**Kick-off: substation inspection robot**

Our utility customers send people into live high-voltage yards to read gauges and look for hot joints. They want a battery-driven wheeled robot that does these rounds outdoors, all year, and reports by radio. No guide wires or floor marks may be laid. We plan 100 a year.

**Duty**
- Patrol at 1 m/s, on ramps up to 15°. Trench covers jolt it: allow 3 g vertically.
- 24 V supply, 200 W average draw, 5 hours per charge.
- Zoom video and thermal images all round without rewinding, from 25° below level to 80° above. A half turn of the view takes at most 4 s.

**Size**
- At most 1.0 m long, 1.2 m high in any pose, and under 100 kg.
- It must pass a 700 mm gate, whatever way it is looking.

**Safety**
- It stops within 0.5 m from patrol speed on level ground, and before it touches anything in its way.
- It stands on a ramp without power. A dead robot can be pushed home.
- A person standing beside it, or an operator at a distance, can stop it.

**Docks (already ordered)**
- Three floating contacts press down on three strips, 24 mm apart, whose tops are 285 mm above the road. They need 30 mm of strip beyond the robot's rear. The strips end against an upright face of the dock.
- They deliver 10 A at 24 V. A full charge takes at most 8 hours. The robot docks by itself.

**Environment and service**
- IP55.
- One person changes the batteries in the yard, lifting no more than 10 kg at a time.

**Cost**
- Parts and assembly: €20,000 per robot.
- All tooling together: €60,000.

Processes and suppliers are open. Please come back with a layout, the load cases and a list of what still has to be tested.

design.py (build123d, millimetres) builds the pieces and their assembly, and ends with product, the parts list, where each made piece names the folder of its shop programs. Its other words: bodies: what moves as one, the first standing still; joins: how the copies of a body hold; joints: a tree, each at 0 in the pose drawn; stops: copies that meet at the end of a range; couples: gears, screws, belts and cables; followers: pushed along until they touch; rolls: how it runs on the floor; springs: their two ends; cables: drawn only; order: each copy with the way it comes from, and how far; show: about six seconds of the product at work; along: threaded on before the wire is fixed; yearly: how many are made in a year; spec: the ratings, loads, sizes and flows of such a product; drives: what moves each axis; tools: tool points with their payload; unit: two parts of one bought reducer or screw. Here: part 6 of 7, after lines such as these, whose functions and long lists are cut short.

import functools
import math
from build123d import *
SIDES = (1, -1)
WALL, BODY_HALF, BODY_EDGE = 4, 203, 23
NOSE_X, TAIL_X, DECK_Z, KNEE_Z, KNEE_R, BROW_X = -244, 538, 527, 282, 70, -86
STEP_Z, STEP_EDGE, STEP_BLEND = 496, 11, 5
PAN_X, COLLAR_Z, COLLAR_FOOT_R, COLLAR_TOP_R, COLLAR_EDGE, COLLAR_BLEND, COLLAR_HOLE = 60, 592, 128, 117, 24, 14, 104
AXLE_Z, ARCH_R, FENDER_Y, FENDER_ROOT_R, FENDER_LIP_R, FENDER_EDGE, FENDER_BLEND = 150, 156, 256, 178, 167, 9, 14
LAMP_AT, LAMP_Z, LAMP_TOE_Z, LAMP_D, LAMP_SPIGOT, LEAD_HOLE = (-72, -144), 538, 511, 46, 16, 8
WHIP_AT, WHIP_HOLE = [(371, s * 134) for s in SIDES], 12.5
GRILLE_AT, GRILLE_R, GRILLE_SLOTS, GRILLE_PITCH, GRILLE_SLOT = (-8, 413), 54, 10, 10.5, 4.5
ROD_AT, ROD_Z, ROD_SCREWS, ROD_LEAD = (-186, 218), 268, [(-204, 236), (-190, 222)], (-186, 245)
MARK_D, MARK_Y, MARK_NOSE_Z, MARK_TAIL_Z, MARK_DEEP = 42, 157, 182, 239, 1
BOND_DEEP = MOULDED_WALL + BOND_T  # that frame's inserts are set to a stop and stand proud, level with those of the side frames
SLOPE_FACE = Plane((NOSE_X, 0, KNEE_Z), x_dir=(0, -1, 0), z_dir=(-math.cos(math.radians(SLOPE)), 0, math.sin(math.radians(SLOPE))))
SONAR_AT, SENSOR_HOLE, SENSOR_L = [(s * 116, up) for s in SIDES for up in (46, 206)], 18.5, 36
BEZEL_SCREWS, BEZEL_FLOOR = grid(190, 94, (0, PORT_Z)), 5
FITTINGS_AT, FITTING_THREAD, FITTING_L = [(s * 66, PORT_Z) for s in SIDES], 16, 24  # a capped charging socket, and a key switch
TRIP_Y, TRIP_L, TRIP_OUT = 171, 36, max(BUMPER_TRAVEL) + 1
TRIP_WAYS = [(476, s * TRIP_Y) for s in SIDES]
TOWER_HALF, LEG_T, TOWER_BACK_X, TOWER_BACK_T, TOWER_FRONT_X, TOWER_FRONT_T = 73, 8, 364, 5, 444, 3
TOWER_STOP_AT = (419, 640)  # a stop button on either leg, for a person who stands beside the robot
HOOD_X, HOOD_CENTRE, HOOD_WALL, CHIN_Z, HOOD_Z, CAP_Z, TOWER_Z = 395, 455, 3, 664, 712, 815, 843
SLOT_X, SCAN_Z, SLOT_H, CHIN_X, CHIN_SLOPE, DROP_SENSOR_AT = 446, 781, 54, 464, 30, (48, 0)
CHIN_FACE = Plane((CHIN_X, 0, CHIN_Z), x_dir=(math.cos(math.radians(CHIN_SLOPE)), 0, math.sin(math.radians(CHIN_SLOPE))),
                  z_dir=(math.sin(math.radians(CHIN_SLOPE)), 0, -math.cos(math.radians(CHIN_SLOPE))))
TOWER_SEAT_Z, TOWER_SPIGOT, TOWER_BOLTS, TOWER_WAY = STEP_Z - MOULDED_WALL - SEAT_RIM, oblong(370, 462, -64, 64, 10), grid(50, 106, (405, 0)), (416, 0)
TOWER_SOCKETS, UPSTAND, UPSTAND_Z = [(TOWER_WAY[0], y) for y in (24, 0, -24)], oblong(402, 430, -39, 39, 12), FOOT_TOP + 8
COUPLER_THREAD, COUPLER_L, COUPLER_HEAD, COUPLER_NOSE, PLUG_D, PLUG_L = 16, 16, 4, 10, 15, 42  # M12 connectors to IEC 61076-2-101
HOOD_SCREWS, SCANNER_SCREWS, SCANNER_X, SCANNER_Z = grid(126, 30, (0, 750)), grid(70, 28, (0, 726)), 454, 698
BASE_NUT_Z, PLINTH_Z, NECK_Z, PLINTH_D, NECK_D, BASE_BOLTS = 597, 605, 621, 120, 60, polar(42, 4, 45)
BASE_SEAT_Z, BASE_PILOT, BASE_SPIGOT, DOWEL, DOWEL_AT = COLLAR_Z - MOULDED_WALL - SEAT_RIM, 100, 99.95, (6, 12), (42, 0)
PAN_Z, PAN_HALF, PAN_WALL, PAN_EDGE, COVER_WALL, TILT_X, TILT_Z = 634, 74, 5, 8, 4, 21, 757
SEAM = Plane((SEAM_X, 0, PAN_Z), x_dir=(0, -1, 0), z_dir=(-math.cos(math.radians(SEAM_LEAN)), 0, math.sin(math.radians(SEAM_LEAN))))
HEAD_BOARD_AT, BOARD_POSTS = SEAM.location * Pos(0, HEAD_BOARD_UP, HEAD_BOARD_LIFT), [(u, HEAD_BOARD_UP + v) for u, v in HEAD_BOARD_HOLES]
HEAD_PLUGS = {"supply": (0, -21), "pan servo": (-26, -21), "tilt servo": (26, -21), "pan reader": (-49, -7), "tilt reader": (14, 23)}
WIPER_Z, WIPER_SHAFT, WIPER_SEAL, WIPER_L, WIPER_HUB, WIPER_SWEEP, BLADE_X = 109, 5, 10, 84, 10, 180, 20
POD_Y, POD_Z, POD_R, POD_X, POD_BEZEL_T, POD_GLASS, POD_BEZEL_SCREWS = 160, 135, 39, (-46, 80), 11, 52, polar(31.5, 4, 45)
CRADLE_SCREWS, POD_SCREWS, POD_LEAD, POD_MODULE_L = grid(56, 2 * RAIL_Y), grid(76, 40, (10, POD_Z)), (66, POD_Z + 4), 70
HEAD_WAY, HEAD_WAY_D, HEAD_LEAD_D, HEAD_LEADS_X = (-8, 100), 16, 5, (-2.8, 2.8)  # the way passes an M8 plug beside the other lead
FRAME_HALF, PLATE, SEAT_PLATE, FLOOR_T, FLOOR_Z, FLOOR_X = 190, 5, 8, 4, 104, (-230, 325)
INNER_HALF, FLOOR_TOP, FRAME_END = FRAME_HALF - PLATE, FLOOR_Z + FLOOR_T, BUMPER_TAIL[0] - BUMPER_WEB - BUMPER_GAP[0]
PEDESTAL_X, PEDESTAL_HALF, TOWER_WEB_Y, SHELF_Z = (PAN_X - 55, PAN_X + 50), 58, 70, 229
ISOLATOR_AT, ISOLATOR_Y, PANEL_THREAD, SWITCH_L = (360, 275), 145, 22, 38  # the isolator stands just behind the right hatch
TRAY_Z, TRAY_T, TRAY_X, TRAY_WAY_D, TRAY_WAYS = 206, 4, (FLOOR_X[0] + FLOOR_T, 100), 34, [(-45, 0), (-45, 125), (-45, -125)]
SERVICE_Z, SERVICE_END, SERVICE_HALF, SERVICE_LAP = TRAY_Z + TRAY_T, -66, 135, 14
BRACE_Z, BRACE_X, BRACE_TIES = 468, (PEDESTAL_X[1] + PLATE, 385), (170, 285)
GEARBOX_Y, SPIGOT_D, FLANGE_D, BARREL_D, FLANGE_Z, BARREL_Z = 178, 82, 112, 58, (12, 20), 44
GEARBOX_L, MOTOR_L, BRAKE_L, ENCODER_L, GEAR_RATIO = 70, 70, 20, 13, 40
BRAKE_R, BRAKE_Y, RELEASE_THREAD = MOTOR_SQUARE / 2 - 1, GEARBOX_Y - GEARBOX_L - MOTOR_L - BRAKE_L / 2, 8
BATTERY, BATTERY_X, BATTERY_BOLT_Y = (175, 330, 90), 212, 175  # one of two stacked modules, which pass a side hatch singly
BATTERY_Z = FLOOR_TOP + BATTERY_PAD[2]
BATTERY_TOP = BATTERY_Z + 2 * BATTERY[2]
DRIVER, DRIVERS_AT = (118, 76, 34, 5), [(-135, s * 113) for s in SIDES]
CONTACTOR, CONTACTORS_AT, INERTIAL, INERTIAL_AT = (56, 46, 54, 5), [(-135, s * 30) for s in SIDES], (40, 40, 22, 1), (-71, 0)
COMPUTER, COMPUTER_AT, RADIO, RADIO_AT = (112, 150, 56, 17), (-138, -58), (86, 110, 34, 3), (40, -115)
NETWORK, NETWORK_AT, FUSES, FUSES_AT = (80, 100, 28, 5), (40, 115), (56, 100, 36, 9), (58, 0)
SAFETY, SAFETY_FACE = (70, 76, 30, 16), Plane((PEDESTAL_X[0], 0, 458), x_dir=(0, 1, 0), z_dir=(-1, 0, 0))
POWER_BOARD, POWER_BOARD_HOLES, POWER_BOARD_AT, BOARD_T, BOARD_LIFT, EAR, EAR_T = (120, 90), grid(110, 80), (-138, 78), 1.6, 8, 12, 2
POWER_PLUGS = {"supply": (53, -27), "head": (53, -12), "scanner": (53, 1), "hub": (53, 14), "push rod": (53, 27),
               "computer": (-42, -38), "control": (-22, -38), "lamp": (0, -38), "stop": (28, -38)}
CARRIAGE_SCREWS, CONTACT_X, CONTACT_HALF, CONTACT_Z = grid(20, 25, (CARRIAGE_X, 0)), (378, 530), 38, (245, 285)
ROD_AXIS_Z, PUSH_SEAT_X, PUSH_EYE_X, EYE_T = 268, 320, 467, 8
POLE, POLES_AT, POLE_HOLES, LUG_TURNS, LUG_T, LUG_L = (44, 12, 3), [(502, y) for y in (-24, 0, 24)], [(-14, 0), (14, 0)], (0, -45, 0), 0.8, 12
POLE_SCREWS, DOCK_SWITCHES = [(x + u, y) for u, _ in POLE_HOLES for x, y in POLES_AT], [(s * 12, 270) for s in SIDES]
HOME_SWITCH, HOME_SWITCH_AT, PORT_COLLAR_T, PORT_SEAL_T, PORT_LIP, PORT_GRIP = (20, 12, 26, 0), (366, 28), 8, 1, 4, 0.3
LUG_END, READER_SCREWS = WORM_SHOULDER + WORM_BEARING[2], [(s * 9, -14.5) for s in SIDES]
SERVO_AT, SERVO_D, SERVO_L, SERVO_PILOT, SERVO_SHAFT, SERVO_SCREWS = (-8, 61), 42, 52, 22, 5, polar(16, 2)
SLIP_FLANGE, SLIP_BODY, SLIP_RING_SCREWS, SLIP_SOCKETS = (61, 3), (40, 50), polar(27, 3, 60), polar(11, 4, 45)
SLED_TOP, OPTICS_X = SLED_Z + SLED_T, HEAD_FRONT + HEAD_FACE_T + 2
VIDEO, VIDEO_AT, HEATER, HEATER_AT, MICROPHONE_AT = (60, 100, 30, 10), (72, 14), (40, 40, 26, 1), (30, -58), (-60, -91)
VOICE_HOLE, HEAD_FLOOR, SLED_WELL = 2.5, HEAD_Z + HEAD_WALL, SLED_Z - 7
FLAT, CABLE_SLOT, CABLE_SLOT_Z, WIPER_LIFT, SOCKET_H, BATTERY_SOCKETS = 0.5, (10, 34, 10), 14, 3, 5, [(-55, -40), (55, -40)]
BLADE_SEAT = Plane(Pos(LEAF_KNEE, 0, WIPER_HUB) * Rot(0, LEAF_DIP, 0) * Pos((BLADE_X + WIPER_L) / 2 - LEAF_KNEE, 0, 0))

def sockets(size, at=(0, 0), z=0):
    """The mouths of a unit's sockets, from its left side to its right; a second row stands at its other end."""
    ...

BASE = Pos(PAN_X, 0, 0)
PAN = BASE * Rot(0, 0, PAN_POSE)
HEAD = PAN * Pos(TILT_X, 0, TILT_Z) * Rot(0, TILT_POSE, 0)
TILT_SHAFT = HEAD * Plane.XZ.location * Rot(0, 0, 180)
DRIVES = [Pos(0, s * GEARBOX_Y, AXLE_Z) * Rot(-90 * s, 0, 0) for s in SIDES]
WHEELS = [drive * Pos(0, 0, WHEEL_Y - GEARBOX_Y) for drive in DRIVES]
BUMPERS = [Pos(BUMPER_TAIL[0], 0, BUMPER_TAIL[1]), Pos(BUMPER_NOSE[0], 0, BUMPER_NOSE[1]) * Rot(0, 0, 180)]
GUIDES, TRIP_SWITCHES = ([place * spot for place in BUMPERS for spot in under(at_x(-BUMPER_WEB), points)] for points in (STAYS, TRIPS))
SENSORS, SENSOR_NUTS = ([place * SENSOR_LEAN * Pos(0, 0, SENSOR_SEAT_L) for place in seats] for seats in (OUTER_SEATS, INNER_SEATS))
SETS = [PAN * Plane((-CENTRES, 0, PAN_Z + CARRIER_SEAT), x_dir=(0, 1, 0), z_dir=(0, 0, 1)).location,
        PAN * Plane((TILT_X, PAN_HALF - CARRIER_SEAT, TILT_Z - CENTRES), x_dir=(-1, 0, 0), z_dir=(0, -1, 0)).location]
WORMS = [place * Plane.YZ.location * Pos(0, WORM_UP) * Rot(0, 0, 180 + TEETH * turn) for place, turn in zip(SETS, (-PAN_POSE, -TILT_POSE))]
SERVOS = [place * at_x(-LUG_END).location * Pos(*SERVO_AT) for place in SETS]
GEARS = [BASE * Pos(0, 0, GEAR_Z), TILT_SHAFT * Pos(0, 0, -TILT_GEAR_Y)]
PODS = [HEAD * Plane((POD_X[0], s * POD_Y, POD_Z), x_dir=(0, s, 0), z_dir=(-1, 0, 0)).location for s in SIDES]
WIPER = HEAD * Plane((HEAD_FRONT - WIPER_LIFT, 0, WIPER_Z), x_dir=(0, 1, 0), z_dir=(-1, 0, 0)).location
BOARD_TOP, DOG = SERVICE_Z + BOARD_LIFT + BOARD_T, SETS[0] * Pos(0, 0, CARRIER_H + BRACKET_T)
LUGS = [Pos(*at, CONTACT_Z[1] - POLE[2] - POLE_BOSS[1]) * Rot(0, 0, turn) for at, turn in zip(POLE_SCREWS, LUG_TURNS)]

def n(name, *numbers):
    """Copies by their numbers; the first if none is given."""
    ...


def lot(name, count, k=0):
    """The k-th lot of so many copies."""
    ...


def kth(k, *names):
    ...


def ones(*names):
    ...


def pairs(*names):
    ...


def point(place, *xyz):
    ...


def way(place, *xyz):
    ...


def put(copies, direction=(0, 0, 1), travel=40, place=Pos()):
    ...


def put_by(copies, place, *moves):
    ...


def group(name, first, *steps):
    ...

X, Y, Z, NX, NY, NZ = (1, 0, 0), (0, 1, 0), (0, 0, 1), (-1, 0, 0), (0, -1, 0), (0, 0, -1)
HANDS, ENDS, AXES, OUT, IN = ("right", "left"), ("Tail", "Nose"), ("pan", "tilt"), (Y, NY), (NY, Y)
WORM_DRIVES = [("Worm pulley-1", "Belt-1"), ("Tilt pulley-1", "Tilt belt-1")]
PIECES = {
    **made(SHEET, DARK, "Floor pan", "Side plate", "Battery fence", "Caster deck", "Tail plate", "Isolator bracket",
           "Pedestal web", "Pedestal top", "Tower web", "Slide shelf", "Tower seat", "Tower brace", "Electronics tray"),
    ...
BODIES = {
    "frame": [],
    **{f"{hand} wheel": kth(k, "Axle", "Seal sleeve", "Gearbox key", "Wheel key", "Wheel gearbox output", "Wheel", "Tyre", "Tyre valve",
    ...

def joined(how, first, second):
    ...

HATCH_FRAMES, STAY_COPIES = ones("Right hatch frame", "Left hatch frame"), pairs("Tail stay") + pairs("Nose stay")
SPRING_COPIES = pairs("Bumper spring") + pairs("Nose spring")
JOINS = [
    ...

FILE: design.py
    *joined("glue", ones("Window mask"), ones("Camera housing", "Camera window")),
    ["Dome lamp-1", "Lamp plinth-1", "glue"], ["Grip cup-3", "End hatch-1", "glue"], *joined("glue", ones("Panel bond"), ones("Tower panel", "Tower front")),
    ["Microphone-1", "Camera housing-1", "glue"], ["Wiper blade-1", "Blade holder-1", "glue"],
    ["Lamp window-1", "Pod bezel-1", "glue"], ["Thermal window-1", "Pod bezel-2", "glue"],
    *joined("glue", n("Sensor seat", 1, 2, 3, 4, 6, 7, 8, 9), ones("End hatch")), *joined("glue", n("Sensor seat", 5, 10) + pairs("Battery pad"), ones("Floor pan")),
    *joined("glue", ones("Port collar"), ones("Slide shelf", "Port seal")), *joined("glue", ones("Skirt seal"), pairs("Side plate") + ones("Floor pan", "Tail plate")),
    *joined("glue", ones("Right vent membrane", "Left vent membrane"), ones("Camera housing")),
    *[[*kth(k, a, b), "glue"] for k in (0, 1) for a, b in (("Speaker", "Speaker bond"), ("Grip cup", "Side hatch"), ("Encoder ring", "Worm wheel"), ("Tyre", "Wheel"))],
    *joined("glue", pairs("Pod gasket"), ones("Camera housing")),
    *[join for k in (0, 1) for join in joined("glue", lot("Shell spacer", 3, k), kth(k, "Side plate"))],
    # bearings, seals and caps
    *[[*kth(k, a, b), "press"] for k in (0, 1) for a, b in (("Axle seal", "Bearing housing"), ("Cap ring", "Wheel"), ("Cap ring", "Hub cap"), ("Tyre valve", "Wheel"))],
    *[join for k, copy in enumerate(STAY_COPIES) for join in joined("press", lot("Guide bush", 2, k) + kth(k, "Guide seal"), [copy])],
    *joined("press", pairs("Socket cap"), ones("Battery")),
    *[join for k in (0, 1) for rings, seat in (("Axle bearing inner", "Axle"), ("Axle bearing outer", "Bearing housing"),
                                               ("Worm bearing inner", "Worm"), ("Worm bearing outer", "Worm carrier"))
      for join in joined("press", lot(rings, 2, k), kth(k, seat))],
    *joined("press", lot("Bearing cup", 4) + pairs("Tilt seal"), ones("Pan housing")),
    ["Bearing cone-1", "Pan shaft-1", "press"], *joined("press", n("Bearing cone", 4) + ones("Shaft grommet"), ones("Tilt shaft")),
    ["Pan seal-1", "Pan bearing cap-1", "press"], *joined("press", ones("Wiper seal", "Head grommet") + pairs("Cable grommet"), ones("Camera housing")),
    ["Cable grommet-3", "Shell-1", "press"], *joined("press", n("Cable grommet", 4, 5), ones("Caster deck")), ["Base dowel-1", "Pedestal top-1", "press"],
    ["Aerial insert-1", "Aerial bracket-1", "press"], *joined("press", n("Hatch insert", 13, 14, 15, 16), ones("End hatch frame")),
    *[join for k in (0, 1) for join in joined("press", lot("Hatch insert", 6, k), [HATCH_FRAMES[k]])],
]


def bearing(name, number):
    return n(name + " inner", number) + n(name + " outer", number)


def taper(number):
    return n("Bearing cone", number) + n("Bearing cup", number)


def bumper_steps(k):
    place, end, both = BUMPERS[k], ENDS[k], (2 * k, 2 * k + 1)
    return [
        *[group(f"stay {j + 1}", [STAY_COPIES[j]], put(n("Guide bush", 2 * j + 1), X, 20, place), put(n("Guide bush", 2 * j + 2), NX, 20, place),
                put(kth(j, "Guide seal"), X, 20, place), *[put(kth(j - 2, "Stay seal"), NX, 100, place)] * k) for j in both],
        # a guide screw is pushed out through the stay's nut and the wall, and the stay goes over it
        put(lot("Stay nut", 2, k), NX, 20, place) if not k else put_by(lot("Stay nut", 2, k), place, (-24, 0, 0), (0, 0, 250)),
        put_by(pairs(f"{end} guide screw"), place, *([(-55, 0, 0), (0, 0, -180)], [(-63, 0, 0), (0, 0, 250)])[k]),
        *[put([f"@stay {j + 1}"], X, 140, place) for j in both],
        *[group(f"switch {j + 1}", kth(j, "Bumper switch", "Bumper plunger"), put(kth(j, "Switch nut"), X, 35, place),
                *[put(kth(j - 2, "Switch seal"), NX, 30, place)] * k) for j in both],
        *[put([f"@switch {j + 1}"], X, 40, place) for j in both],
        *[put_by(n("Switch nut", 5 + 2 * k + j), place, *([(-30, 0, 0), (0, 0, -60)], [(-24, 0, 0), (0, -70 * s, 0), (0, 0, 250)])[k]) for j, s in enumerate(SIDES)],
        put([SPRING_COPIES[j] for j in both], X, 30, place), group(f"{end} bumper", kth(k, "Bumper bar"), put(ones(f"{end} hoop"))),
        # the guide screws are turned into the bar as it goes on; the stay nuts are tightened last, so that both guides lie in line
        put([f"@{end} bumper"], X, 60, place),
    ]

def drive_steps(k):
    place, hand = DRIVES[k], HANDS[k]
    return [
        group(f"{hand} axle", kth(k, "Axle"), put(bearing("Axle bearing", 2 * k + 1), NZ, 50, place),
              put(bearing("Axle bearing", 2 * k + 2), Z, 60, place), put(kth(k, "Gearbox key"), X, 30)),
        group(f"{hand} drive", kth(k, "Bearing housing"), put([f"@{hand} axle"], NZ, 90, place),
              put(kth(k, "Wheel gearbox", "Wheel gearbox output", "Wheel motor stator", "Wheel motor rotor", "Wheel brake", "Wheel encoder"), NZ, 40, place),
              put(lot("Gearbox washer", 4, k), Z, 70, place), put(lot("Gearbox screw", 4, k), Z, 70, place), put(kth(k, "Axle seal"), Z, 45, place),
              put(kth(k, "Seal sleeve"), Z, 45, place), put(kth(k, "Wheel key"), X, 30), put(kth(k, "Flange ring"), NZ, 200, place)),
        put([f"@{hand} drive"], Z, 200, place), put(lot("Flange screw", 4, k), Z, 60, place),
        put_by(kth(k, "Release lever"), Pos(), (0, 0, 36), (-40, 0, 0)),
    ]


def wheel_steps(k):
    return [group(f"{HANDS[k]} wheel", kth(k, "Wheel"), put_by(kth(k, "Tyre valve"), WHEELS[k], (-8, 0, 0), (0, 0, 45)), put(kth(k, "Tyre"), IN[k], 70)),
            put([f"@{HANDS[k]} wheel"], OUT[k], 80), group(f"{HANDS[k]} hub cap", kth(k, "Hub cap"), put(kth(k, "Cap ring"), IN[k], 15)),
            *[put(copies, OUT[k], 30) for copies in (kth(k, "Axle washer"), kth(k, "Axle nut"), [f"@{HANDS[k]} hub cap"])]]


def hatch_steps(k):
    return [group(f"{HANDS[k]} hatch", kth(k, "Side hatch"), put(kth(k, "Grip cup"), IN[k])), put(kth(k, "Side hatch gasket"), OUT[k], 70),
            put([f"@{HANDS[k]} hatch"], OUT[k], 80), put(lot("Hatch screw", 6, k), OUT[k])]


def pod_steps(k):
    place, hand, (module, window) = PODS[k], HANDS[k], (("Flood lamp", "Lamp window"), ("Thermal imager", "Thermal window"))[k]
    return [
        group(f"{hand} bezel", kth(k, "Pod bezel"), put(ones(window), NZ, 20, place)),
        group(f"{hand} pod", kth(k, "Pod"), put(ones(module), Z, 80, place), put(kth(k, "Pod set screw"), NX, 25, place),
              *[put(copies, NZ, 20, place) for copies in (n("Pod end gasket", 2 * k + 2), kth(k, "Pod cap"), lot("Pod cap screw", 4, k))],
              *[put(copies, Z, 20, place) for copies in (n("Pod end gasket", 2 * k + 1), [f"@{hand} bezel"], lot("Pod bezel screw", 4, k))]),
    ]


def worm_set_steps(k):
    place, axis, (worm_pulley, belt) = SETS[k], AXES[k], WORM_DRIVES[k]
    return [
        group(f"{axis} worm", kth(k, "Worm"), put(bearing("Worm bearing", 2 * k + 1), X, 20, place), put(bearing("Worm bearing", 2 * k + 2), NX, 35, place)),
        group(f"{axis} reader", kth(k, "Encoder bracket"), put(kth(k, "Encoder reader"), NZ, 20, place),
              *[put(copies, Z, 20, place) for copies in ([ones("Drive dog"), pairs("Dog screw")], [pairs("Reader screw")])[k]]),
        group(f"{axis} set", kth(k, "Worm carrier"), put(kth(k, "Worm shim"), NX, 75, place), put([f"@{axis} worm"], NX, 75, place),
              put([f"@{axis} reader"], Z, 20, place), put(lot("Bracket screw", 2, k), Z, 20, place),
              put(kth(k, "Motor plate"), NX, 30, place), put(lot("Motor plate screw", 3, k), NX, 30, place),
              put(kth(k, "Servo stator", "Servo rotor"), X, 90, place), put(lot("Servo screw", 2, k), NX, 30, place),
              put([worm_pulley], NX, 25, place), put(kth(k, "Worm set screw"), X, 15, WORMS[k]),
              put(kth(k, "Servo pulley"), NX, 25, place), put(kth(k, "Servo set screw"), X, 15, SERVOS[k]),
              {"put": [belt], "in_place": "wound"}),  # the endless belt is slipped over the pulleys, then the servo is drawn back
    ]


ORDER = [
    # the frame is welded in a jig; then the seats of tower and pan base are milled, and its threads are cut
    {"put": ones("Floor pan")}, put(ones("Battery fence"), Z, 90), put(ones("Caster deck")),
    put(ones("Tail plate"), X), put(n("Side plate", 1), Y), put(ones("Electronics tray"), Z, 160), put(pairs("Pedestal web"), NY),
    put(n("Side plate", 2), NY), put(pairs("Tower web") + ones("Isolator bracket")), put(ones("Slide shelf"), Z, 270),
    put(ones("Tower brace"), Z, 120), put(ones("Tower seat", "Pedestal top")), put(ones("Base dowel")),
    # bumpers and running gear
    *bumper_steps(1), *drive_steps(0), *drive_steps(1),
    *[put(kth(k, "Caster plate", "Caster fork", "Caster hub", "Caster tyre"), NZ, 90) for k in (0, 1)], put(lot("Caster bolt", 8)),
    *[put_by(lot("Caster nut", 8)[k::2], Pos(), (0, 0, -14), (0, 20 * s, 0), (0, 0, -180)) for k, s in enumerate(SIDES)],
    *bumper_steps(0),
    # charging slide
    put(ones("Home switch")), put(pairs("Home switch screw")), put(ones("Slide rail", "Slide carriage")), put(n("Rail screw", 2, 3, 4)),
    {**put(ones("Rail screw")), "aside": {"Slide carriage-1": way(Pos(), 20, 0, 0)}},
    group("lid", ones("Contact lid"), put(lot("Charging pole", 3)), put(lot("Pole screw", 3)), *[put(lot(name, 3), NZ) for name in ("Ring lug", "Pole washer", "Pole nut")]),
    group("contacts", ones("Contact carrier"), put(pairs("Dock switch"), X)),
    put(["@contacts"], X, 170), put(lot("Carriage screw", 4), Z, 50), put_by(ones("Push rod seat"), Pos(), (0, 0, 140), (-60, 0, 0), (0, 260, 0)),
    put_by(ones("Push rod case", "Push rod"), Pos(), (0, 0, 40), (-170, 0, 0), (0, 0, 70), (0, 250, 0)), put(ones("Seat screw", "Eye screw"), Z, 60),
    put_by(["@lid"], Pos(), (0, 0, 20), (130, 0, 0)), put(lot("Pole screw", 3, 1) + lot("Lid screw", 4)),
    # supply and electronics
    put(lot("Breather", 3) + n("Sensor seat", 5), NZ), put(lot("Tray grommet", 3) + n("Cable grommet", 4, 5)),
    put_by(n("Sensor seat", 10), Pos(), (0, 0, 10), (30, 0, 0), (0, 0, 250)), put(ones("Kerb sensor"), Z, 45, SENSORS[4]),
    put_by(n("Sensor nut", 5), SENSOR_NUTS[4], (0, 0, 160)), put_by(pairs("Battery pad"), Pos(), (0, 0, 250), (0, 380, 0)),
    put_by(ones("Inertial unit"), Pos(), (0, 0, 10), (-60, 0, 0), (0, 0, 250)),
    *[put_by(kth(k, "Wheel driver"), Pos(), (0, 0, 30), (-4, -34 * s, 0), (0, 0, 240)) for k, s in enumerate(SIDES)],
    put(pairs("Contactor"), Z, 260), put(lot("Floor screw", 10), Z, 160),
    put_by(ones("Wireless bridge", "Ethernet hub", "Fuse box"), Pos(), (0, 0, 10), (150, 0, 0), (0, 0, 160)),
    group("service plate", ones("Service plate"), put(ones("Computer") + lot("Board spacer", 4)),
          put(pairs("Unit screw"), Z, 70), put(ones("Power board")), put(lot("Power board screw", 4))),
    put(lot("Unit screw", 8)[2:], Z, 50), put(ones("Isolator switch"), Y, 100), put_by(n("Panel nut", 1), Pos(), (0, -40, 0), (0, 0, 60)),
    put(ones("Safety relay"), NX), put(pairs("Relay screw"), NX), put(lot("Base bolt", 4), NZ, 50),
    put(pairs("Battery rod"), NZ, 215), put(pairs("Floor washer"), NZ), put(n("Battery nut", 3, 4), NZ), put(pairs("Jam nut"), Z, 200),
    *[put(lot("Shell spacer", 3, k), OUT[k]) for k in (0, 1)],
    group("port seal", ones("Port collar"), put(ones("Port seal"), NX, 20)), put(["@port seal"], X, 20),
    {"put": ones("Skirt seal"), "in_place": "wound"},  # the ring is stretched over the frame and pressed on
    # the shell is equipped, then lowered over the frame
    group("shell", ones("Shell"), {"put": pairs("Speaker bond"), "in_place": "poured"}, *[put([HATCH_FRAMES[k], *kth(k, "Speaker")], IN[k]) for k in (0, 1)],
          {"put": ones("End frame bond"), "in_place": "poured"}, put(ones("End hatch frame"), (1, 0, -0.3)), put(ones("Lamp plinth")), put(ones("Dome lamp")),
          *[put(lot("Hatch insert", 6, k), OUT[k], 20) for k in (0, 1)],
          put(n("Hatch insert", 13, 14), Z, 20, SLOPE_FACE.location), put(n("Hatch insert", 15, 16), NX, 20), put(n("Cable grommet", 3), Y, 20),
          put(ones("Port bezel"), X), put(lot("Bezel screw", 4), X), put(ones("Aerial bracket"), Y, 60), put(ones("Aerial insert")),
          put(pairs("Aerial bracket screw"), NY), put(pairs("Aerial socket")), put(pairs("Aerial nut"), NZ),
          put(ones("Charge socket", "Key switch"), X), put(pairs("Fitting nut"), NX)),
    put(["@shell"], Z, 480), *[put(lot(name, 3, k), OUT[k], 70) for k in (0, 1) for name in ("Shell washer", "Shell screw")],
    # what is changed in service goes in by the way it comes out: the service plate through the end hatch, the batteries level through a side hatch
    put(pairs("Stop button"), NX, 60), *[put_by(n("Panel nut", 2 + k), Pos(), (45, 0, 0), (0, -60 * s, 0), (0, 0, 300)) for k, s in enumerate(SIDES)],
    put_by(["@service plate"], Pos(), (0, 0, 50), (-230, 0, 0)), put(pairs("Tray screw"), Z, 200), put_by(n("Tray screw", 3, 4), Pos(), (0, 0, 110), (-250, 0, 0)),
    group("lower battery", ones("Battery"), put(pairs("Socket cap"), NZ)),
    *[put_by([copy], Pos(), (0, 0, 357 - BATTERY_Z - k * BATTERY[2]), (3, 0, 0), (0, 380, 0)) for k, copy in enumerate(("@lower battery", "Battery-2"))],
    put_by(ones("Battery bar"), Pos(), (0, 0, 80), (0, 400, 0)), put(pairs("Battery nut")),
    # tower
    group("hood", ones("Scanner hood"), put(ones("Scanner chin"), NZ), put(ones("Chin window"), Z, 20, CHIN_FACE.location),
          put(ones("Drop sensor"), Z, 20, CHIN_FACE.location), put(ones("Scanner cap"))),
    group("scanner", ones("Scanner bracket"), put(ones("Laser scanner"), X), put(lot("Scanner screw", 4), NX),
          put(["@hood"], X, 150), put(lot("Hood screw", 4), NX)),
    # the body's three leads are drawn up through the seat and plugged in under the foot before the tower is set down
    group("tower", ones("Tower foot"), put(lot("Tower coupler", 3)), put(n("Tower plug", 2, 4, 6), NZ), put(pairs("Tower leg")), put(lot("Foot screw", 4), NZ, 50)),
    put(ones("Tower gasket", "Collar gasket")), put(["@tower"]), put(lot("Tower washer", 4), Z, 340), put(lot("Tower bolt", 4), Z, 340),
    put(ones("Tower front"), X, 110), {"put": ones("Panel bond"), "in_place": "poured"}, put(ones("Tower panel"), X), put(["@scanner"], Z, 160),
    *[put(lot(name, count, k), OUT[k]) for k in (0, 1) for name, count in (("Leg screw", 5), ("Leg washer", 2), ("Leg bolt", 2))],
    *[step for k, s in enumerate(SIDES) for step in (put(n("Stop button", 3 + k), OUT[k], 60), put_by(n("Panel nut", 4 + k), Pos(), (0, -34 * s, 0), (-130, 0, 0)))],
    put_by(n("Tower plug", 1, 3, 5), Pos(), (0, 0, 15), (-80, 0, 0)), put(ones("Tower back"), NX), put(lot("Tower back screw", 4), NX),
    # pan-tilt unit; its tapered bearings are packed, and its worm meshes and seal lips coated, with synthetic gear grease NLGI 2 for -40 to 120 C
    *worm_set_steps(0), *worm_set_steps(1),
    *[group(f"{axis} gear", kth(k, "Worm wheel"), put(kth(k, "Encoder ring"), Z, 20, GEARS[k])) for k, axis in enumerate(AXES)],
    group("tilt shaft", ones("Tilt shaft"), put(n("Gear key", 2), X, 20, TILT_SHAFT)),
    group("left cheek", ones("Left cheek"), put(ones("Stop pin"), Y, 20, PAN), put(ones("Stop screw"), NY, 20, PAN)),
    group("slip ring", ones("Slip ring", "Slip ring rotor"), put(ones("Drive tube"))),
    group("pan cap", ones("Pan bearing cap"), put(ones("Pan seal"), NZ)),
    # the pan bearings come apart: the lower cone is pressed onto the bare shaft, the cups into the bare housing, and the upper cone slides on from within
    group("pan shaft", ones("Pan shaft"), put(n("Bearing cone", 1), Z, 70)),
    group("pan-tilt unit", ones("Pan housing"), put(n("Bearing cup", 2), NZ), put(ones("Cup spacer"), NZ), put(n("Bearing cup", 1), NZ),
          put(["@pan shaft"], NZ, 70), put_by(n("Bearing cone", 2), PAN, (0, 0, 46), (-120, 0, 0)),
          put(ones("Cap gasket"), NZ, 60), put(["@pan cap"], NZ, 60), put(lot("Cap screw", 4), NZ), put(ones("Neck ring"), NZ),
          put(n("Gear key", 1) + ones("Base key"), X, 15), put_by(["@pan gear"], PAN, (0, 0, 30), (-120, 0, 0)), put_by(n("Lock nut", 2), PAN, (0, 0, 15), (-120, 0, 0)),
          put_by(["@tilt set"], PAN, (0, -10, 0), (0, 0, 13), (-150, 0, 0)), put(lot("Carrier washer", 2, 1), Y, 40, PAN), put(lot("Carrier screw", 2, 1), Y, 40, PAN),
          put_by(["@tilt gear"], PAN, (0, 0, 9), (-120, 0, 0)), put(["@tilt shaft"], NY, 170, PAN),
          put(n("Tilt sleeve", 1), Y, 50, PAN), put(taper(3), Y, 50, PAN), put(taper(4), NY, 50, PAN), put(ones("Tilt shim"), NY, 50, PAN),
          *[put(copies, OUT[k], 50, PAN) for k in (0, 1) for copies in (kth(k, "Tilt seal"), n("Tilt sleeve", 2 + k))], put(ones("Shaft grommet"), Y, 20, PAN),
          put(["@pan set"], NX, 80, PAN), put(lot("Carrier washer", 2), NZ), put(lot("Carrier screw", 2), NZ),
          put(ones("Pan base"), NZ), put(n("Lock nut", 1), NZ), put(["@slip ring"], NZ, 130), put(lot("Slip ring screw", 3), NZ, 70),
          # the rotor's leads are threaded to head board and tilt shaft, and given their plugs; the board's sockets face the open front, and no lead goes to the cover
          *[put(copies, Z, 70, PAN * SEAM.location) for copies in (lot("Head board spacer", 4), ones("Head board"), lot("Head board screw", 4), ones("Pan gasket"))],
          put(ones("Pan cover"), NX, 90, PAN), put(lot("Pan cover screw", 4), Z, 50, PAN * SEAM.location),
          # the cheeks go onto the ends of sleeves and shaft with a film of non-setting flange sealant
          put(ones("Right cheek"), Y, 20, PAN), put(["@left cheek"], NY, 20, PAN),
          put(lot("Hub screw", 6), Y, 30, PAN), put(lot("Hub screw", 6, 1), NY, 30, PAN)),
    put(["@pan-tilt unit"]), *[put_by(n("Base nut", k + 1), BASE, (0, 0, 11.5), (2 * x, 2 * y, 0)) for k, (x, y) in enumerate(BASE_BOLTS)],
    # camera head
    group("sled", ones("Camera sled"), put(ones("Zoom camera", "Spot lamp", "Wide camera", "Video server", "Demister"), Z, 40, HEAD),
          put(lot("Module screw", 6) + lot("Sled unit screw", 4), Z, 90, HEAD)),
    *pod_steps(0), *pod_steps(1),
    group("wiper", ones("Wiper arm"), put(ones("Wiper spring"), Z, 20, WIPER), put(pairs("Wiper screw"), Z, 20, WIPER),
          put(ones("Blade holder", "Wiper blade"), NZ, 20, WIPER), put(n("Wiper screw", 3), Z, 20, WIPER * BLADE_SEAT.location)),
    group("head", ones("Camera housing"), put(ones("Head grommet"), NZ, 20, HEAD),
          *[put(kth(k, name), OUT[k], 20, HEAD) for k in (0, 1) for name in ("Cable grommet", "Pod gasket", "Test washer", "Test screw")],
          put_by(ones("Microphone", "Right vent membrane", "Left vent membrane"), HEAD, (0, 0, 18), (280, 0, 0)),
          *[put(copies, OUT[k], 20, HEAD) for k in (0, 1) for copies in (lot("Pod spacer", 4, k), lot("Pod screw", 4, k), [f"@{HANDS[k]} pod"])],
          *[put(lot("Pod draw screw", 2, 2 * k + j), OUT[j], 20, PODS[k]) for k in (0, 1) for j in (0, 1)],
          put(ones("Wiper motor", "Wiper shaft"), X, 300, HEAD), put(pairs("Wiper motor screw"), NX, 20, HEAD),
          put(ones("Window mask"), NX, 20, HEAD), put(ones("Camera window"), NX, 20, HEAD), put(["@sled"], X, 300, HEAD),
          put(lot("Sled washer", 6), NZ, 30, HEAD), put(lot("Sled screw", 6), NZ, 30, HEAD), put(ones("Wiper seal"), NX, 30, HEAD),
          put(["@wiper"], NX, 30, HEAD), put(ones("Wiper set screw"), NX, 15, WIPER),
          *[put(lot("Shade spacer", 2, k), OUT[k], 20, HEAD) for k in (0, 1)], put(ones("Sunshade"), Z, 60, HEAD),
          *[put(lot("Shade screw", 2, k), OUT[k], 20, HEAD) for k in (0, 1)],
          put(ones("Cradle"), NZ, 20, HEAD), put(lot("Cradle screw", 4), NZ, 30, HEAD)),
    put(["@head"], Z, 40, HEAD), *[put(lot("Cheek bolt", 2, k), OUT[k], 40, HEAD) for k in (0, 1)],
    # the head's two leads go through the split grommet, and their M8 plugs onto the video server, through the open back
    put(ones("Camera gasket"), X, 30, HEAD), put(ones("Camera back"), X, 30, HEAD), put(lot("Camera back screw", 8), X, 45, HEAD),
    put(ones("Cheek cover"), Y, 40, HEAD), put(ones("Cheek cover screw"), Y, 40, HEAD),
    # wheels, hatches and aerials
    *wheel_steps(0), *wheel_steps(1),
    *hatch_steps(0), *hatch_steps(1),
    group("end hatch", ones("End hatch"), put(n("Grip cup", 3), NZ, 30, SLOPE_FACE.location),
          put(lot("Sensor seat", 4), NX), put(n("Sensor seat", 6, 7, 8, 9), X), put(lot("Ultrasonic sensor", 4), NX, 50), put(lot("Sensor nut", 4), X, 30)),
    put(ones("End hatch gasket"), NX, 20), put_by(["@end hatch"], Pos(), (-22, 0, 0), (0, 0, 25), (-60, 0, 40)),
    put(n("Hatch screw", 13, 14), Z, 30, SLOPE_FACE.location), put(n("Hatch screw", 15, 16), NX, 20),
    put(pairs("Whip aerial") + ones("Rod aerial")),
]


def cable(d, *stretches, finish="black rubber"):
    """A cable by its corners, each stretch as (body, place, corners); it bends at 3.3 diameters."""
    corners = [(body, Vector(point(place, *at))) for body, place, points in stretches for at in points]
    ways = [(b - a).normalized() for (_, a), (_, b) in zip(corners, corners[1:])]
    through = [(*corners[0], ways[0])]
    for (body, at), before, after in zip(corners[1:], ways, ways[1:]):
        back = 3.3 * d * math.tan(math.radians(before.get_angle(after)) / 2)
        through += [(body, at - before * back, before), (body, at + after * back, after)] * (back > 0.1)
    through.append((*corners[-1], ways[-1]))
    return {"d": d, "finish": finish, "through": [[body, [round(v, 3) for v in at], [round(v, 4) for v in heading]] for body, at, heading in through]}


def lead(d, *corners, body="frame", place=Pos(), **more):
    return cable(d, (body, place, corners), **more)


def both_poles(d, apart, *corners):
    """A red and a black wire side by side."""
    return [lead(d, *corners, place=Pos(Vector(apart) * s), finish=f"{colour} rubber") for s, colour in zip(SIDES, ("red", "black"))]


def rise(at, z):
    return at, (*at[:2], z)


def drop(at, z):
    return rise(at, z)[::-1]


def overhead(y, z, lane):
    """Through the pedestal at (y, z), up behind it, and along a lane under the brace."""
    return (BRACE_X[0] + 5, y, z), (BRACE_X[0] + 5, lane, HARNESS_Z), (BRACE_TIES[1] + 35, lane, HARNESS_Z)


def local(plane, *xyz):
    return tuple(plane.from_local_coords(xyz))


def spot(place, *xyz):
    return tuple((place * Pos(*xyz)).position)


def tray_way(k, dx, dy, high, low):
    """Down through one of the tray's grommets."""
    return [(TRAY_WAYS[k][0] + dx, TRAY_WAYS[k][1] + dy, z) for z in (high, low)]


def to_tower(k, lane):
    """From the harness to a plug under the tower's foot, with slack to pull it."""
    x, y = TOWER_SOCKETS[k]
    return (x - 54, lane, HARNESS_Z), (x - 36, y, HARNESS_Z - 35), *drop((x, y, PLUG_ENDS[0]), HARNESS_Z - 35)


def up_tower(k, z):
    """From a plug on the tower's foot up through the chin."""
    x, y = TOWER_SOCKETS[k]
    return *rise((x, y, PLUG_ENDS[1]), PLUG_ENDS[1] + 20), *drop((x, y / 4, z), CHIN_Z - 15)


def head_plug(name, out, aside=0):
    u, v = HEAD_PLUGS[name]
    return [spot(HEAD_BOARD_AT, u + aside, v, z) for z in (out, BOARD_T)]


def safety(k, z):
    """From a socket of the safety relay, out and down to z."""
    x, y, high = local(SAFETY_FACE, *sockets(SAFETY)[k])
    return (x, y, high), *rise((x - 50 + 5 * (k % 8), y, high), z)


CELLS = [(BATTERY_X + x, y, BATTERY_TOP + 10) for x, y in BATTERY_SOCKETS]
PC, SERVER = sockets(COMPUTER, COMPUTER_AT, SERVICE_Z), sockets(VIDEO, VIDEO_AT, SLED_TOP)
FIRST, SECOND = (sockets(CONTACTOR, at, FLOOR_TOP) for at in CONTACTORS_AT)
BRIDGE, HUB, FUSE = (sockets(*unit, TRAY_Z) for unit in ((RADIO, RADIO_AT), (NETWORK, NETWORK_AT), (FUSES, FUSES_AT)))
AMPS = [sockets(DRIVER, at, FLOOR_TOP)[::s] for at, s in zip(DRIVERS_AT, SIDES)]
HARNESS_Z, PLUG_ENDS = BRACE_Z - 3, (UPSTAND_Z - COUPLER_L - 1 - PLUG_L, UPSTAND_Z + COUPLER_HEAD + 1 + PLUG_L)
PLUG = {name: (POWER_BOARD_AT[0] + x, POWER_BOARD_AT[1] + y, BOARD_TOP) for name, (x, y) in POWER_PLUGS.items()}
RING_IN, RING_OUT = [(PAN_X + x, y, BASE_SEAT_Z - SLIP_BODY[1] - SOCKET_H) for x, y in SLIP_SOCKETS], BASE_SEAT_Z + 10
STOP_BACK, TRIP_BACK = FLOOR_X[0] + SWITCH_L, [spot(place, 0, 0, TRIP_OUT + TRIP_L) for place in TRIP_SWITCHES]
ISOLATOR_IN, ISOLATOR_OUT = [(ISOLATOR_AT[0], ISOLATOR_Y - SWITCH_L + along, ISOLATOR_AT[1] + PANEL_THREAD / 2 - 0.5) for along in (6, 19)]
SOCKET_BACK, KEY_BACK = [(TAIL_X + BEZEL_FLOOR - FITTING_L, *at) for at in FITTINGS_AT]
MOTOR_Y = GEARBOX_Y - GEARBOX_L - 34
*SONARS, KERB = [[spot(SENSORS[k], 0, 0, -SENSOR_L - out) for out in (0, 20)] for k in (0, 1, 3, 2, 4)]
LUG_ENDS = [spot(lug, -LUG_L, 0, -3) for lug in LUGS]
IN_PAN, IN_HEAD, BLUE = {"body": "pan", "place": PAN}, {"body": "tilt", "place": HEAD}, "#27415f rubber"

# Rails
#   24 V battery, 2 x 25 Ah, 50 A peak: battery, isolator, fuse box (6 mm2); the key switch turns the battery's protection circuit on and off
#   24 V charge, 10 A, 15 A fuse: poles (2.5 mm2), charge relay and diode in the fuse box, isolator; the poles are dead until both dock switches are pressed
#   24 V battery heaters, 2 x 50 W: inside the batteries, whose protection circuits feed them from the charging current while the cells are cold
#   24 V charge by hand, 5 A, 7.5 A fuse: charge socket (1 mm2), a diode in the fuse box, isolator; it needs no relay, and wakes a flat battery
#   24 V drive, 30 A fuse: fuse box, two contactors in series, both wheel drivers (6 mm2, then 2.5 mm2)
#   24 V head drives, 4.6 A peak: second contactor, 7.5 A fuse in the fuse box, 10 A circuits of the slip ring, head board (1 mm2)
#   24 V electronics, 10 A fuse: power board; from it hub 0.5 A, scanner 0.4 A, cameras, lamps and demister 1.4 A (3 A fuse, 0.34 mm2, 4 A pins)
#   24 V safety, 3 A fuse: power board, dome lamp, safety relay with its sensors; from its outputs two contactor coils of 0.2 A, two brakes of 0.3 A, and the stop loop
#   24 V stop loop: an output of the safety relay, power board; push rod 0.5 A, and the wiper 0.3 A (1 A fuse, 0.34 mm2, 4 A pins)
#   12 V, 3 A: converter on the power board; computer
#   5 V, 0.5 A: computer; inertial unit, drop sensor and the push rod's potentiometer
#   12 V, 2 A: video server; cameras and lamps
#   3.3 V, 0.5 A: converter on the head board; its controller and the four encoders
# Loads
#   wheel motors (10 A, 20 A peak, 2.5 mm2) and their encoders: each on its wheel driver, which the computer commands by CAN
#   wheel brakes: fed by the safety relay; each returns through a core of the torque-off lead to its driver, which also drops it to park
#   pan and tilt servos (1.5 A, held to 2.3 A peak by shunts) with their encoders, and both output encoders: head board, commanded by RS-485
#   push rod: relays and a transistor on the power board, dead at rest; its own end switches stop it; potentiometer, home and dock switches: inputs of the computer
#   charge relay: an output of the computer; the middle pole is the pilot to the battery's thermistor
#   wiper motor, demister fan, lamps, cameras and microphone: video server, fed by a four-core and an Ethernet cable through both hollow shafts
#   four stop buttons, four bumper switches, ultrasonic and kerb sensors, the remote stop and the computer's watchdog pulse: inputs of the safety relay.
#   Each opens both its channels: a contactor and a torque-off input of both drivers hang on either, the brakes and the stop loop on both.
#   It reads the contactors' mirror contacts before it closes again; the remote control's hold-to-run key bridges a bumper or a sensor, to back off at a creep
CABLES = [
    # drive supply
    *both_poles(5, (-1.7, 2.3, 0), *rise(CELLS[0], 325), *drop(ISOLATOR_IN, 325)),
    *both_poles(5, (-1.9, 2.6, 0), *rise(ISOLATOR_OUT, 345), (310, 96, 380), *overhead(FUSE[7][1], 332, 38)[::-1], *drop(FUSE[7], 332)),
    *both_poles(5, (0, 2.7, 0), *rise(FUSE[4], 274), *tray_way(0, 3, 5, 274, 188), *drop(FIRST[2], 188)),
    *both_poles(5, (2.8, 0, 0), *rise(FIRST[0], 186), *drop(SECOND[3], 186)),
    *[wire for k in (0, 1) for wire in both_poles(4, (2.8, 0, 0), *rise(SECOND[2 - 2 * k], 197), *drop(AMPS[k][4], 197))],
    lead(5, *rise(SECOND[1], 188), *tray_way(0, 3, -6, 266, 188)[::-1], *drop(FUSE[3], 266)),
    lead(5, *rise(FUSE[5], 300), *drop(RING_IN[0], 490)),
    lead(4, SOCKET_BACK, *rise((498, *SOCKET_BACK[1:]), 320), (450, 62, HARNESS_Z), *overhead(80, 326, 62)[::-1], *drop(FUSE[8], 326)),
    lead(3, KEY_BACK, *rise((498, *KEY_BACK[1:]), 335), *drop(spot(Pos(CELLS[1]), 0, -6, 0), 335)),
    # safety relay
    lead(4, *rise(PLUG["stop"], 400), *safety(3, 400)[::-1]),
    lead(3, *rise(PC[11], 410), *safety(11, 410)[::-1]),
    lead(3, *KERB, (KERB[1][0], 0, 176), *tray_way(0, -11, 0, 350, 176)[::-1], *safety(8, 425)[::-1]),
    lead(3, *safety(14, 392), (-118, -100, 392), (-118, -100, 284), (-145, -100, 284), *SONARS[0][::-1]),  # a loop, so that the hatch comes away
    *[lead(3, *a, *b[::-1], place=Pos(0, 4 * (-1) ** k, 0)) for k, (a, b) in enumerate(zip(SONARS, SONARS[1:]))],
    *[wire for k, s in enumerate(SIDES) for wire in (
        lead(3, TRIP_BACK[3 - k], (-172, *TRIP_BACK[3 - k][1:]), (-172, s * (MARK_Y + 5), MARK_NOSE_Z), (STOP_BACK, s * (MARK_Y + 5), MARK_NOSE_Z)),
        lead(4, (STOP_BACK, s * (MARK_Y - 4), MARK_NOSE_Z + 5), (-70, s * (MARK_Y - 4), MARK_NOSE_Z + 5),
             *tray_way(1 + k, 0, s * 9, 330, MARK_NOSE_Z + 5)[::-1], *safety(1 + 8 * k, 440)[::-1]),
        lead(3, TRIP_BACK[k], *rise((*TRIP_WAYS[k], TRIP_BACK[k][2]), 260), (338, s * 86, 440), (338, 6 + 48 * s, HARNESS_Z),
             *overhead(s * 34, 402, 6 + 48 * s)[::-1], *safety(7 + 8 * k, 402)[::-1]),
        lead(3, *safety(2 + 8 * k, 432), *tray_way(1 + k, -7, -s * 7, 322, 166), *drop(AMPS[k][1], 166)),
        lead(3, *safety(4 + 8 * k, 430), *tray_way(1 + k, 2, -s * 9, 322, 186), *drop((-43, s * BRAKE_Y, AXLE_Z), 186), (-BRAKE_R, s * BRAKE_Y, AXLE_Z)),
        lead(3, *safety(5 + 8 * k, 365), *tray_way(0, 0, s * 13, 310, 179), *drop((FIRST[1], SECOND[4])[k], 179)))],
    # wheel motors, encoders and CAN
    *[wire for k, s in enumerate(SIDES) for wire in (
        lead(6, *rise(AMPS[k][2], 194), (-62, s * 66, 194), (-62, s * MOTOR_Y, AXLE_Z), (-39, s * MOTOR_Y, AXLE_Z), finish="#d06a1e rubber"),
        lead(3, *rise(AMPS[k][0], 172), (-80, s * (BRAKE_Y - 16), 172), (-80, s * (BRAKE_Y - 16), AXLE_Z), (-32, s * (BRAKE_Y - 16), AXLE_Z)),
        lead(4, *rise(PC[9 - 7 * k], 296), *tray_way(1 + k, 0, 0, 296, 178), *drop(AMPS[k][3], 178)))],
    # power board
    lead(6, *rise(FUSE[6], 276), *drop(PLUG["supply"], 276)),
    lead(5, *rise(PLUG["computer"], 292), *drop(PC[12], 292)),
    lead(4, *rise(PLUG["control"], 288), *drop(PC[14], 288)),
    lead(4, *rise(PLUG["hub"], 262), *drop(HUB[1], 262)),
    lead(5, *rise(PLUG["head"], 382), *drop(RING_IN[1], 382)),
    lead(4, *rise(PLUG["scanner"], 356), (20, 30, 356), *overhead(-14, 356, -8), *to_tower(2, -8)),
    lead(4, *up_tower(2, SCANNER_Z)),
    lead(4, *rise(PLUG["push rod"], 340), *overhead(64, 340, 22), (PUSH_SEAT_X + 25, 22, HARNESS_Z), *drop((PUSH_SEAT_X + 25, 0, ROD_AXIS_Z + 27), 340)),
    lead(3, *rise(PLUG["lamp"], 380), *drop((*LAMP_AT, LAMP_Z - 9), 410)),
    # network and aerials
    lead(5, *rise(PC[13], 304), (-20, 70, 304), (-20, 75, 268), *drop(HUB[0], 268), finish=BLUE),
    lead(5, *rise(HUB[4], 300), (95, 130, 300), (95, -50, 300), *drop(BRIDGE[2], 300), finish=BLUE),
    lead(5, *rise(HUB[2], 350), (90, 0, 420), *drop(RING_IN[3], 490), finish=BLUE),
    lead(5, *rise(HUB[3], 366), *overhead(40, 366, 8), *to_tower(0, 8), finish=BLUE),
    lead(5, *up_tower(0, SCANNER_Z), finish=BLUE),
    *[lead(4, *rise(BRIDGE[1 - k], 346 - 10 * k), *overhead(-80 - 15 * k, 346 - 10 * k, -62 - 6 * k),
           (330, -62 - 6 * k, 420), (330, s * 100, 400), *drop((*WHIP_AT[k], STEP_Z - 16), 400)) for k, s in enumerate(SIDES)],
    lead(3, *safety(0, 360), (ROD_LEAD[0], 170, 290), (ROD_LEAD[0], FRAME_HALF + 1.6, 290),
         (ROD_LEAD[0], FRAME_HALF + 1.6, ROD_LEAD[1]), (*ROD_AT, ROD_LEAD[1]), (*ROD_AT, ROD_Z - 12)),
    lead(4, *rise(PC[8], 380), *drop(RING_IN[2], 380)),
    # sensors and speakers
    lead(3, *rise(PC[10], 284), *tray_way(0, -3, -1, 284, 165), *drop(sockets(INERTIAL, INERTIAL_AT, FLOOR_TOP)[0], 150)),
    *[lead(3, *rise(PC[1 - k], 325), (-40, s * 130, GRILLE_AT[1] - 25), (GRILLE_AT[0], s * 145, GRILLE_AT[1] - 10),
           (GRILLE_AT[0], s * (BODY_HALF - BOND_DEEP - 36), GRILLE_AT[1] - 10)) for k, s in enumerate(SIDES)],
    lead(3, *rise(PC[7], 390), (10, -15, 390), (60, -18, 390), *overhead(4, 390, 0), *to_tower(1, 0)),
    lead(3, *up_tower(1, CHIN_Z + 14), local(CHIN_FACE, 20, 0, -6.4), local(CHIN_FACE, DROP_SENSOR_AT[0] - 8, 0, -6.4)),
    # the tower's stop buttons share the drop sensor's coupler
    lead(3, *safety(6, 406), *overhead(22, 406, 28), (TOWER_WAY[0] - 54, 28, HARNESS_Z), (TOWER_WAY[0] - 36, 3, HARNESS_Z - 35),
         *drop((TOWER_WAY[0], 3, PLUG_ENDS[0]), HARNESS_Z - 35)),
    *[lead(3, *rise((TOWER_WAY[0], s * 3, PLUG_ENDS[1]), PLUG_ENDS[1] + 15), (TOWER_WAY[0] - 10, s * 12, PLUG_ENDS[1] + 37),
           (TOWER_STOP_AT[0], s * 26, TOWER_STOP_AT[1]), (TOWER_STOP_AT[0], s * (TOWER_HALF + LEG_T - SWITCH_L), TOWER_STOP_AT[1])) for s in SIDES],
    lead(3, *rise(PC[6], 328), (20, -50, 328), *overhead(-26, 328, -16), (350, -10, 380), *drop((*HOME_SWITCH_AT, SHELF_Z + HOME_SWITCH[2]), 328)),
    lead(3, *rise(PC[15], 346), *overhead(20, 346, 16), (PUSH_SEAT_X + 35, 16, HARNESS_Z), *drop((PUSH_SEAT_X + 35, 0, ROD_AXIS_Z + 27), 340)),
    lead(3, *rise(PC[16], 284), (-20, 0, 282), *drop(FUSE[2], 282)),
    # the charging slide's leads hang in loops from above the middle of its travel
    *[cable(3, ("charging slide", Pos(), [(CONTACT_X[1] - 20, y, z), (416, y, z), (416, y, 305)]),
            ("frame", Pos(), [*rise((472, y / 4 - 52, 396), HARNESS_Z), *overhead(y / 3 - 58, 398, y / 4 - 52)[::-1],
                              (-20, y / 3 - 62, 398), *drop(PC[5 - k], 398)])) for k, (y, z) in enumerate(DOCK_SWITCHES)],
    *[cable(4, ("charging slide", Pos(), [LUG_ENDS[2 * k], *rise((408, *LUG_ENDS[2 * k][1:]), 310)]),
            ("frame", Pos(), [*rise((462, lane, 390), HARNESS_Z), *overhead(FUSE[1 - k][1], 350, lane)[::-1], *drop(FUSE[1 - k], 350)]), finish=f"{colour} rubber")
      for k, (lane, colour) in enumerate(((-30, "red"), (-36, "black")))],
    cable(3, ("charging slide", Pos(), [LUG_ENDS[1], (472, 16, LUG_ENDS[1][2]), *rise((408, 16, LUG_ENDS[1][2]), 310)]),
          ("frame", Pos(), [(462, -22, 390), (462, -22, 420), *drop(CELLS[1], 420)]), finish="green rubber"),
    # pan body: the leads come round the head board's lower edge
    *[lead(2.2, *rise((-4.7, y, RING_OUT), 704), (-18, y, 733), (-30, y, 744), *head_plug("supply", 27, -y), finish=f"{colour} rubber", **IN_PAN)
      for y, colour in ((1.15, "red"), (-1.15, "black"))],
    lead(3, *rise((3.3, 2.9, RING_OUT), 704), (-2, 12, 717), (-3, 8, 734), (-38, 18, 745), *head_plug("supply", 20, -5), **IN_PAN),
    lead(3, (-44, SERVO_L - LUG_END, 726), (-44, 32, 726), *head_plug("pan servo", 16), **IN_PAN),
    lead(3, (TILT_X + LUG_END - SERVO_L, -7, 732), (-4, -7, 732), (-16, -12, 747), (-38, -8, 745), *head_plug("tilt servo", 16), **IN_PAN),

    lead(3, (-29, 13, 689), (-29, 40, 689), (-25, 43, 711), *head_plug("pan reader", 19), **IN_PAN),
    lead(3, (TILT_X - 13, 19.5, 728), (4, 19.5, 728), (-31, 15, 752), (-22, -9, 794), *head_plug("tilt reader", 13), **IN_PAN),
    # the head's two leads lie in a loop before the tilt shaft's slot, and run unbroken to the video server
    *[cable(HEAD_LEAD_D, ("pan", PAN, [*rise((-1, y, RING_OUT), 709.5), *loop]),
            ("tilt", HEAD, [(x, slot, 0), (x, HEAD_WAY[1] + 4, 0), *rise((HEAD_WAY[0] + x, HEAD_WAY[1], 50), 106), (x, 88, 128),
                            (30 + x, socket[1] + 18, 174), *drop(socket, 174)]), finish=finish)
      for x, y, loop, slot, socket, finish in ((HEAD_LEADS_X[0], 3.2, [(-21, -33, 737), (-11, -43, 773)], -6, SERVER[9], BLUE),
                                               (HEAD_LEADS_X[1], -3.2, [(-7, -43, 729), (-5, -32, 761)], -13, SERVER[8], "black rubber"))],
    # camera head
    lead(4, *rise(SERVER[6], 162), (40, 52, 162), (26, 52, 150), (10, 52, 150), **IN_HEAD),
    lead(3, *rise(SERVER[5], 168), (0, 0, 168), (-40, 0, 168), **IN_HEAD),
    lead(3, *rise(SERVER[4], 148), (-64, 16, 148), (-80, 4, 140), (-80, 4, WIPER_Z + 13), **IN_HEAD),
    lead(3, *rise(SERVER[3], 150), (0, -30, 150), (-40, -52, 137), (-58, -52, 137), **IN_HEAD),
    lead(3, *rise(SERVER[2], 156), (0, -86, 156), *drop((*MICROPHONE_AT, HEAD_FLOOR + 6), 130), **IN_HEAD),
    lead(3, *rise(SERVER[1], 148), *drop(sockets(HEATER, HEATER_AT, SLED_TOP)[0], 148), **IN_HEAD),
    *[lead(3, *rise(SERVER[7 - 7 * k], 166), (POD_LEAD[0], s * 84, 150), (POD_LEAD[0], s * 94, POD_LEAD[1]), (POD_LEAD[0], s * POD_Y, POD_LEAD[1]),
           (POD_X[0] + POD_MODULE_L, s * POD_Y, POD_LEAD[1]), **IN_HEAD) for k, s in enumerate(SIDES)],
]

product = {
    "name": "Substation inspection wheeled robot",
    "yearly": 100,
    "pieces": PIECES,
    "bodies": BODIES,
    "joins": JOINS,
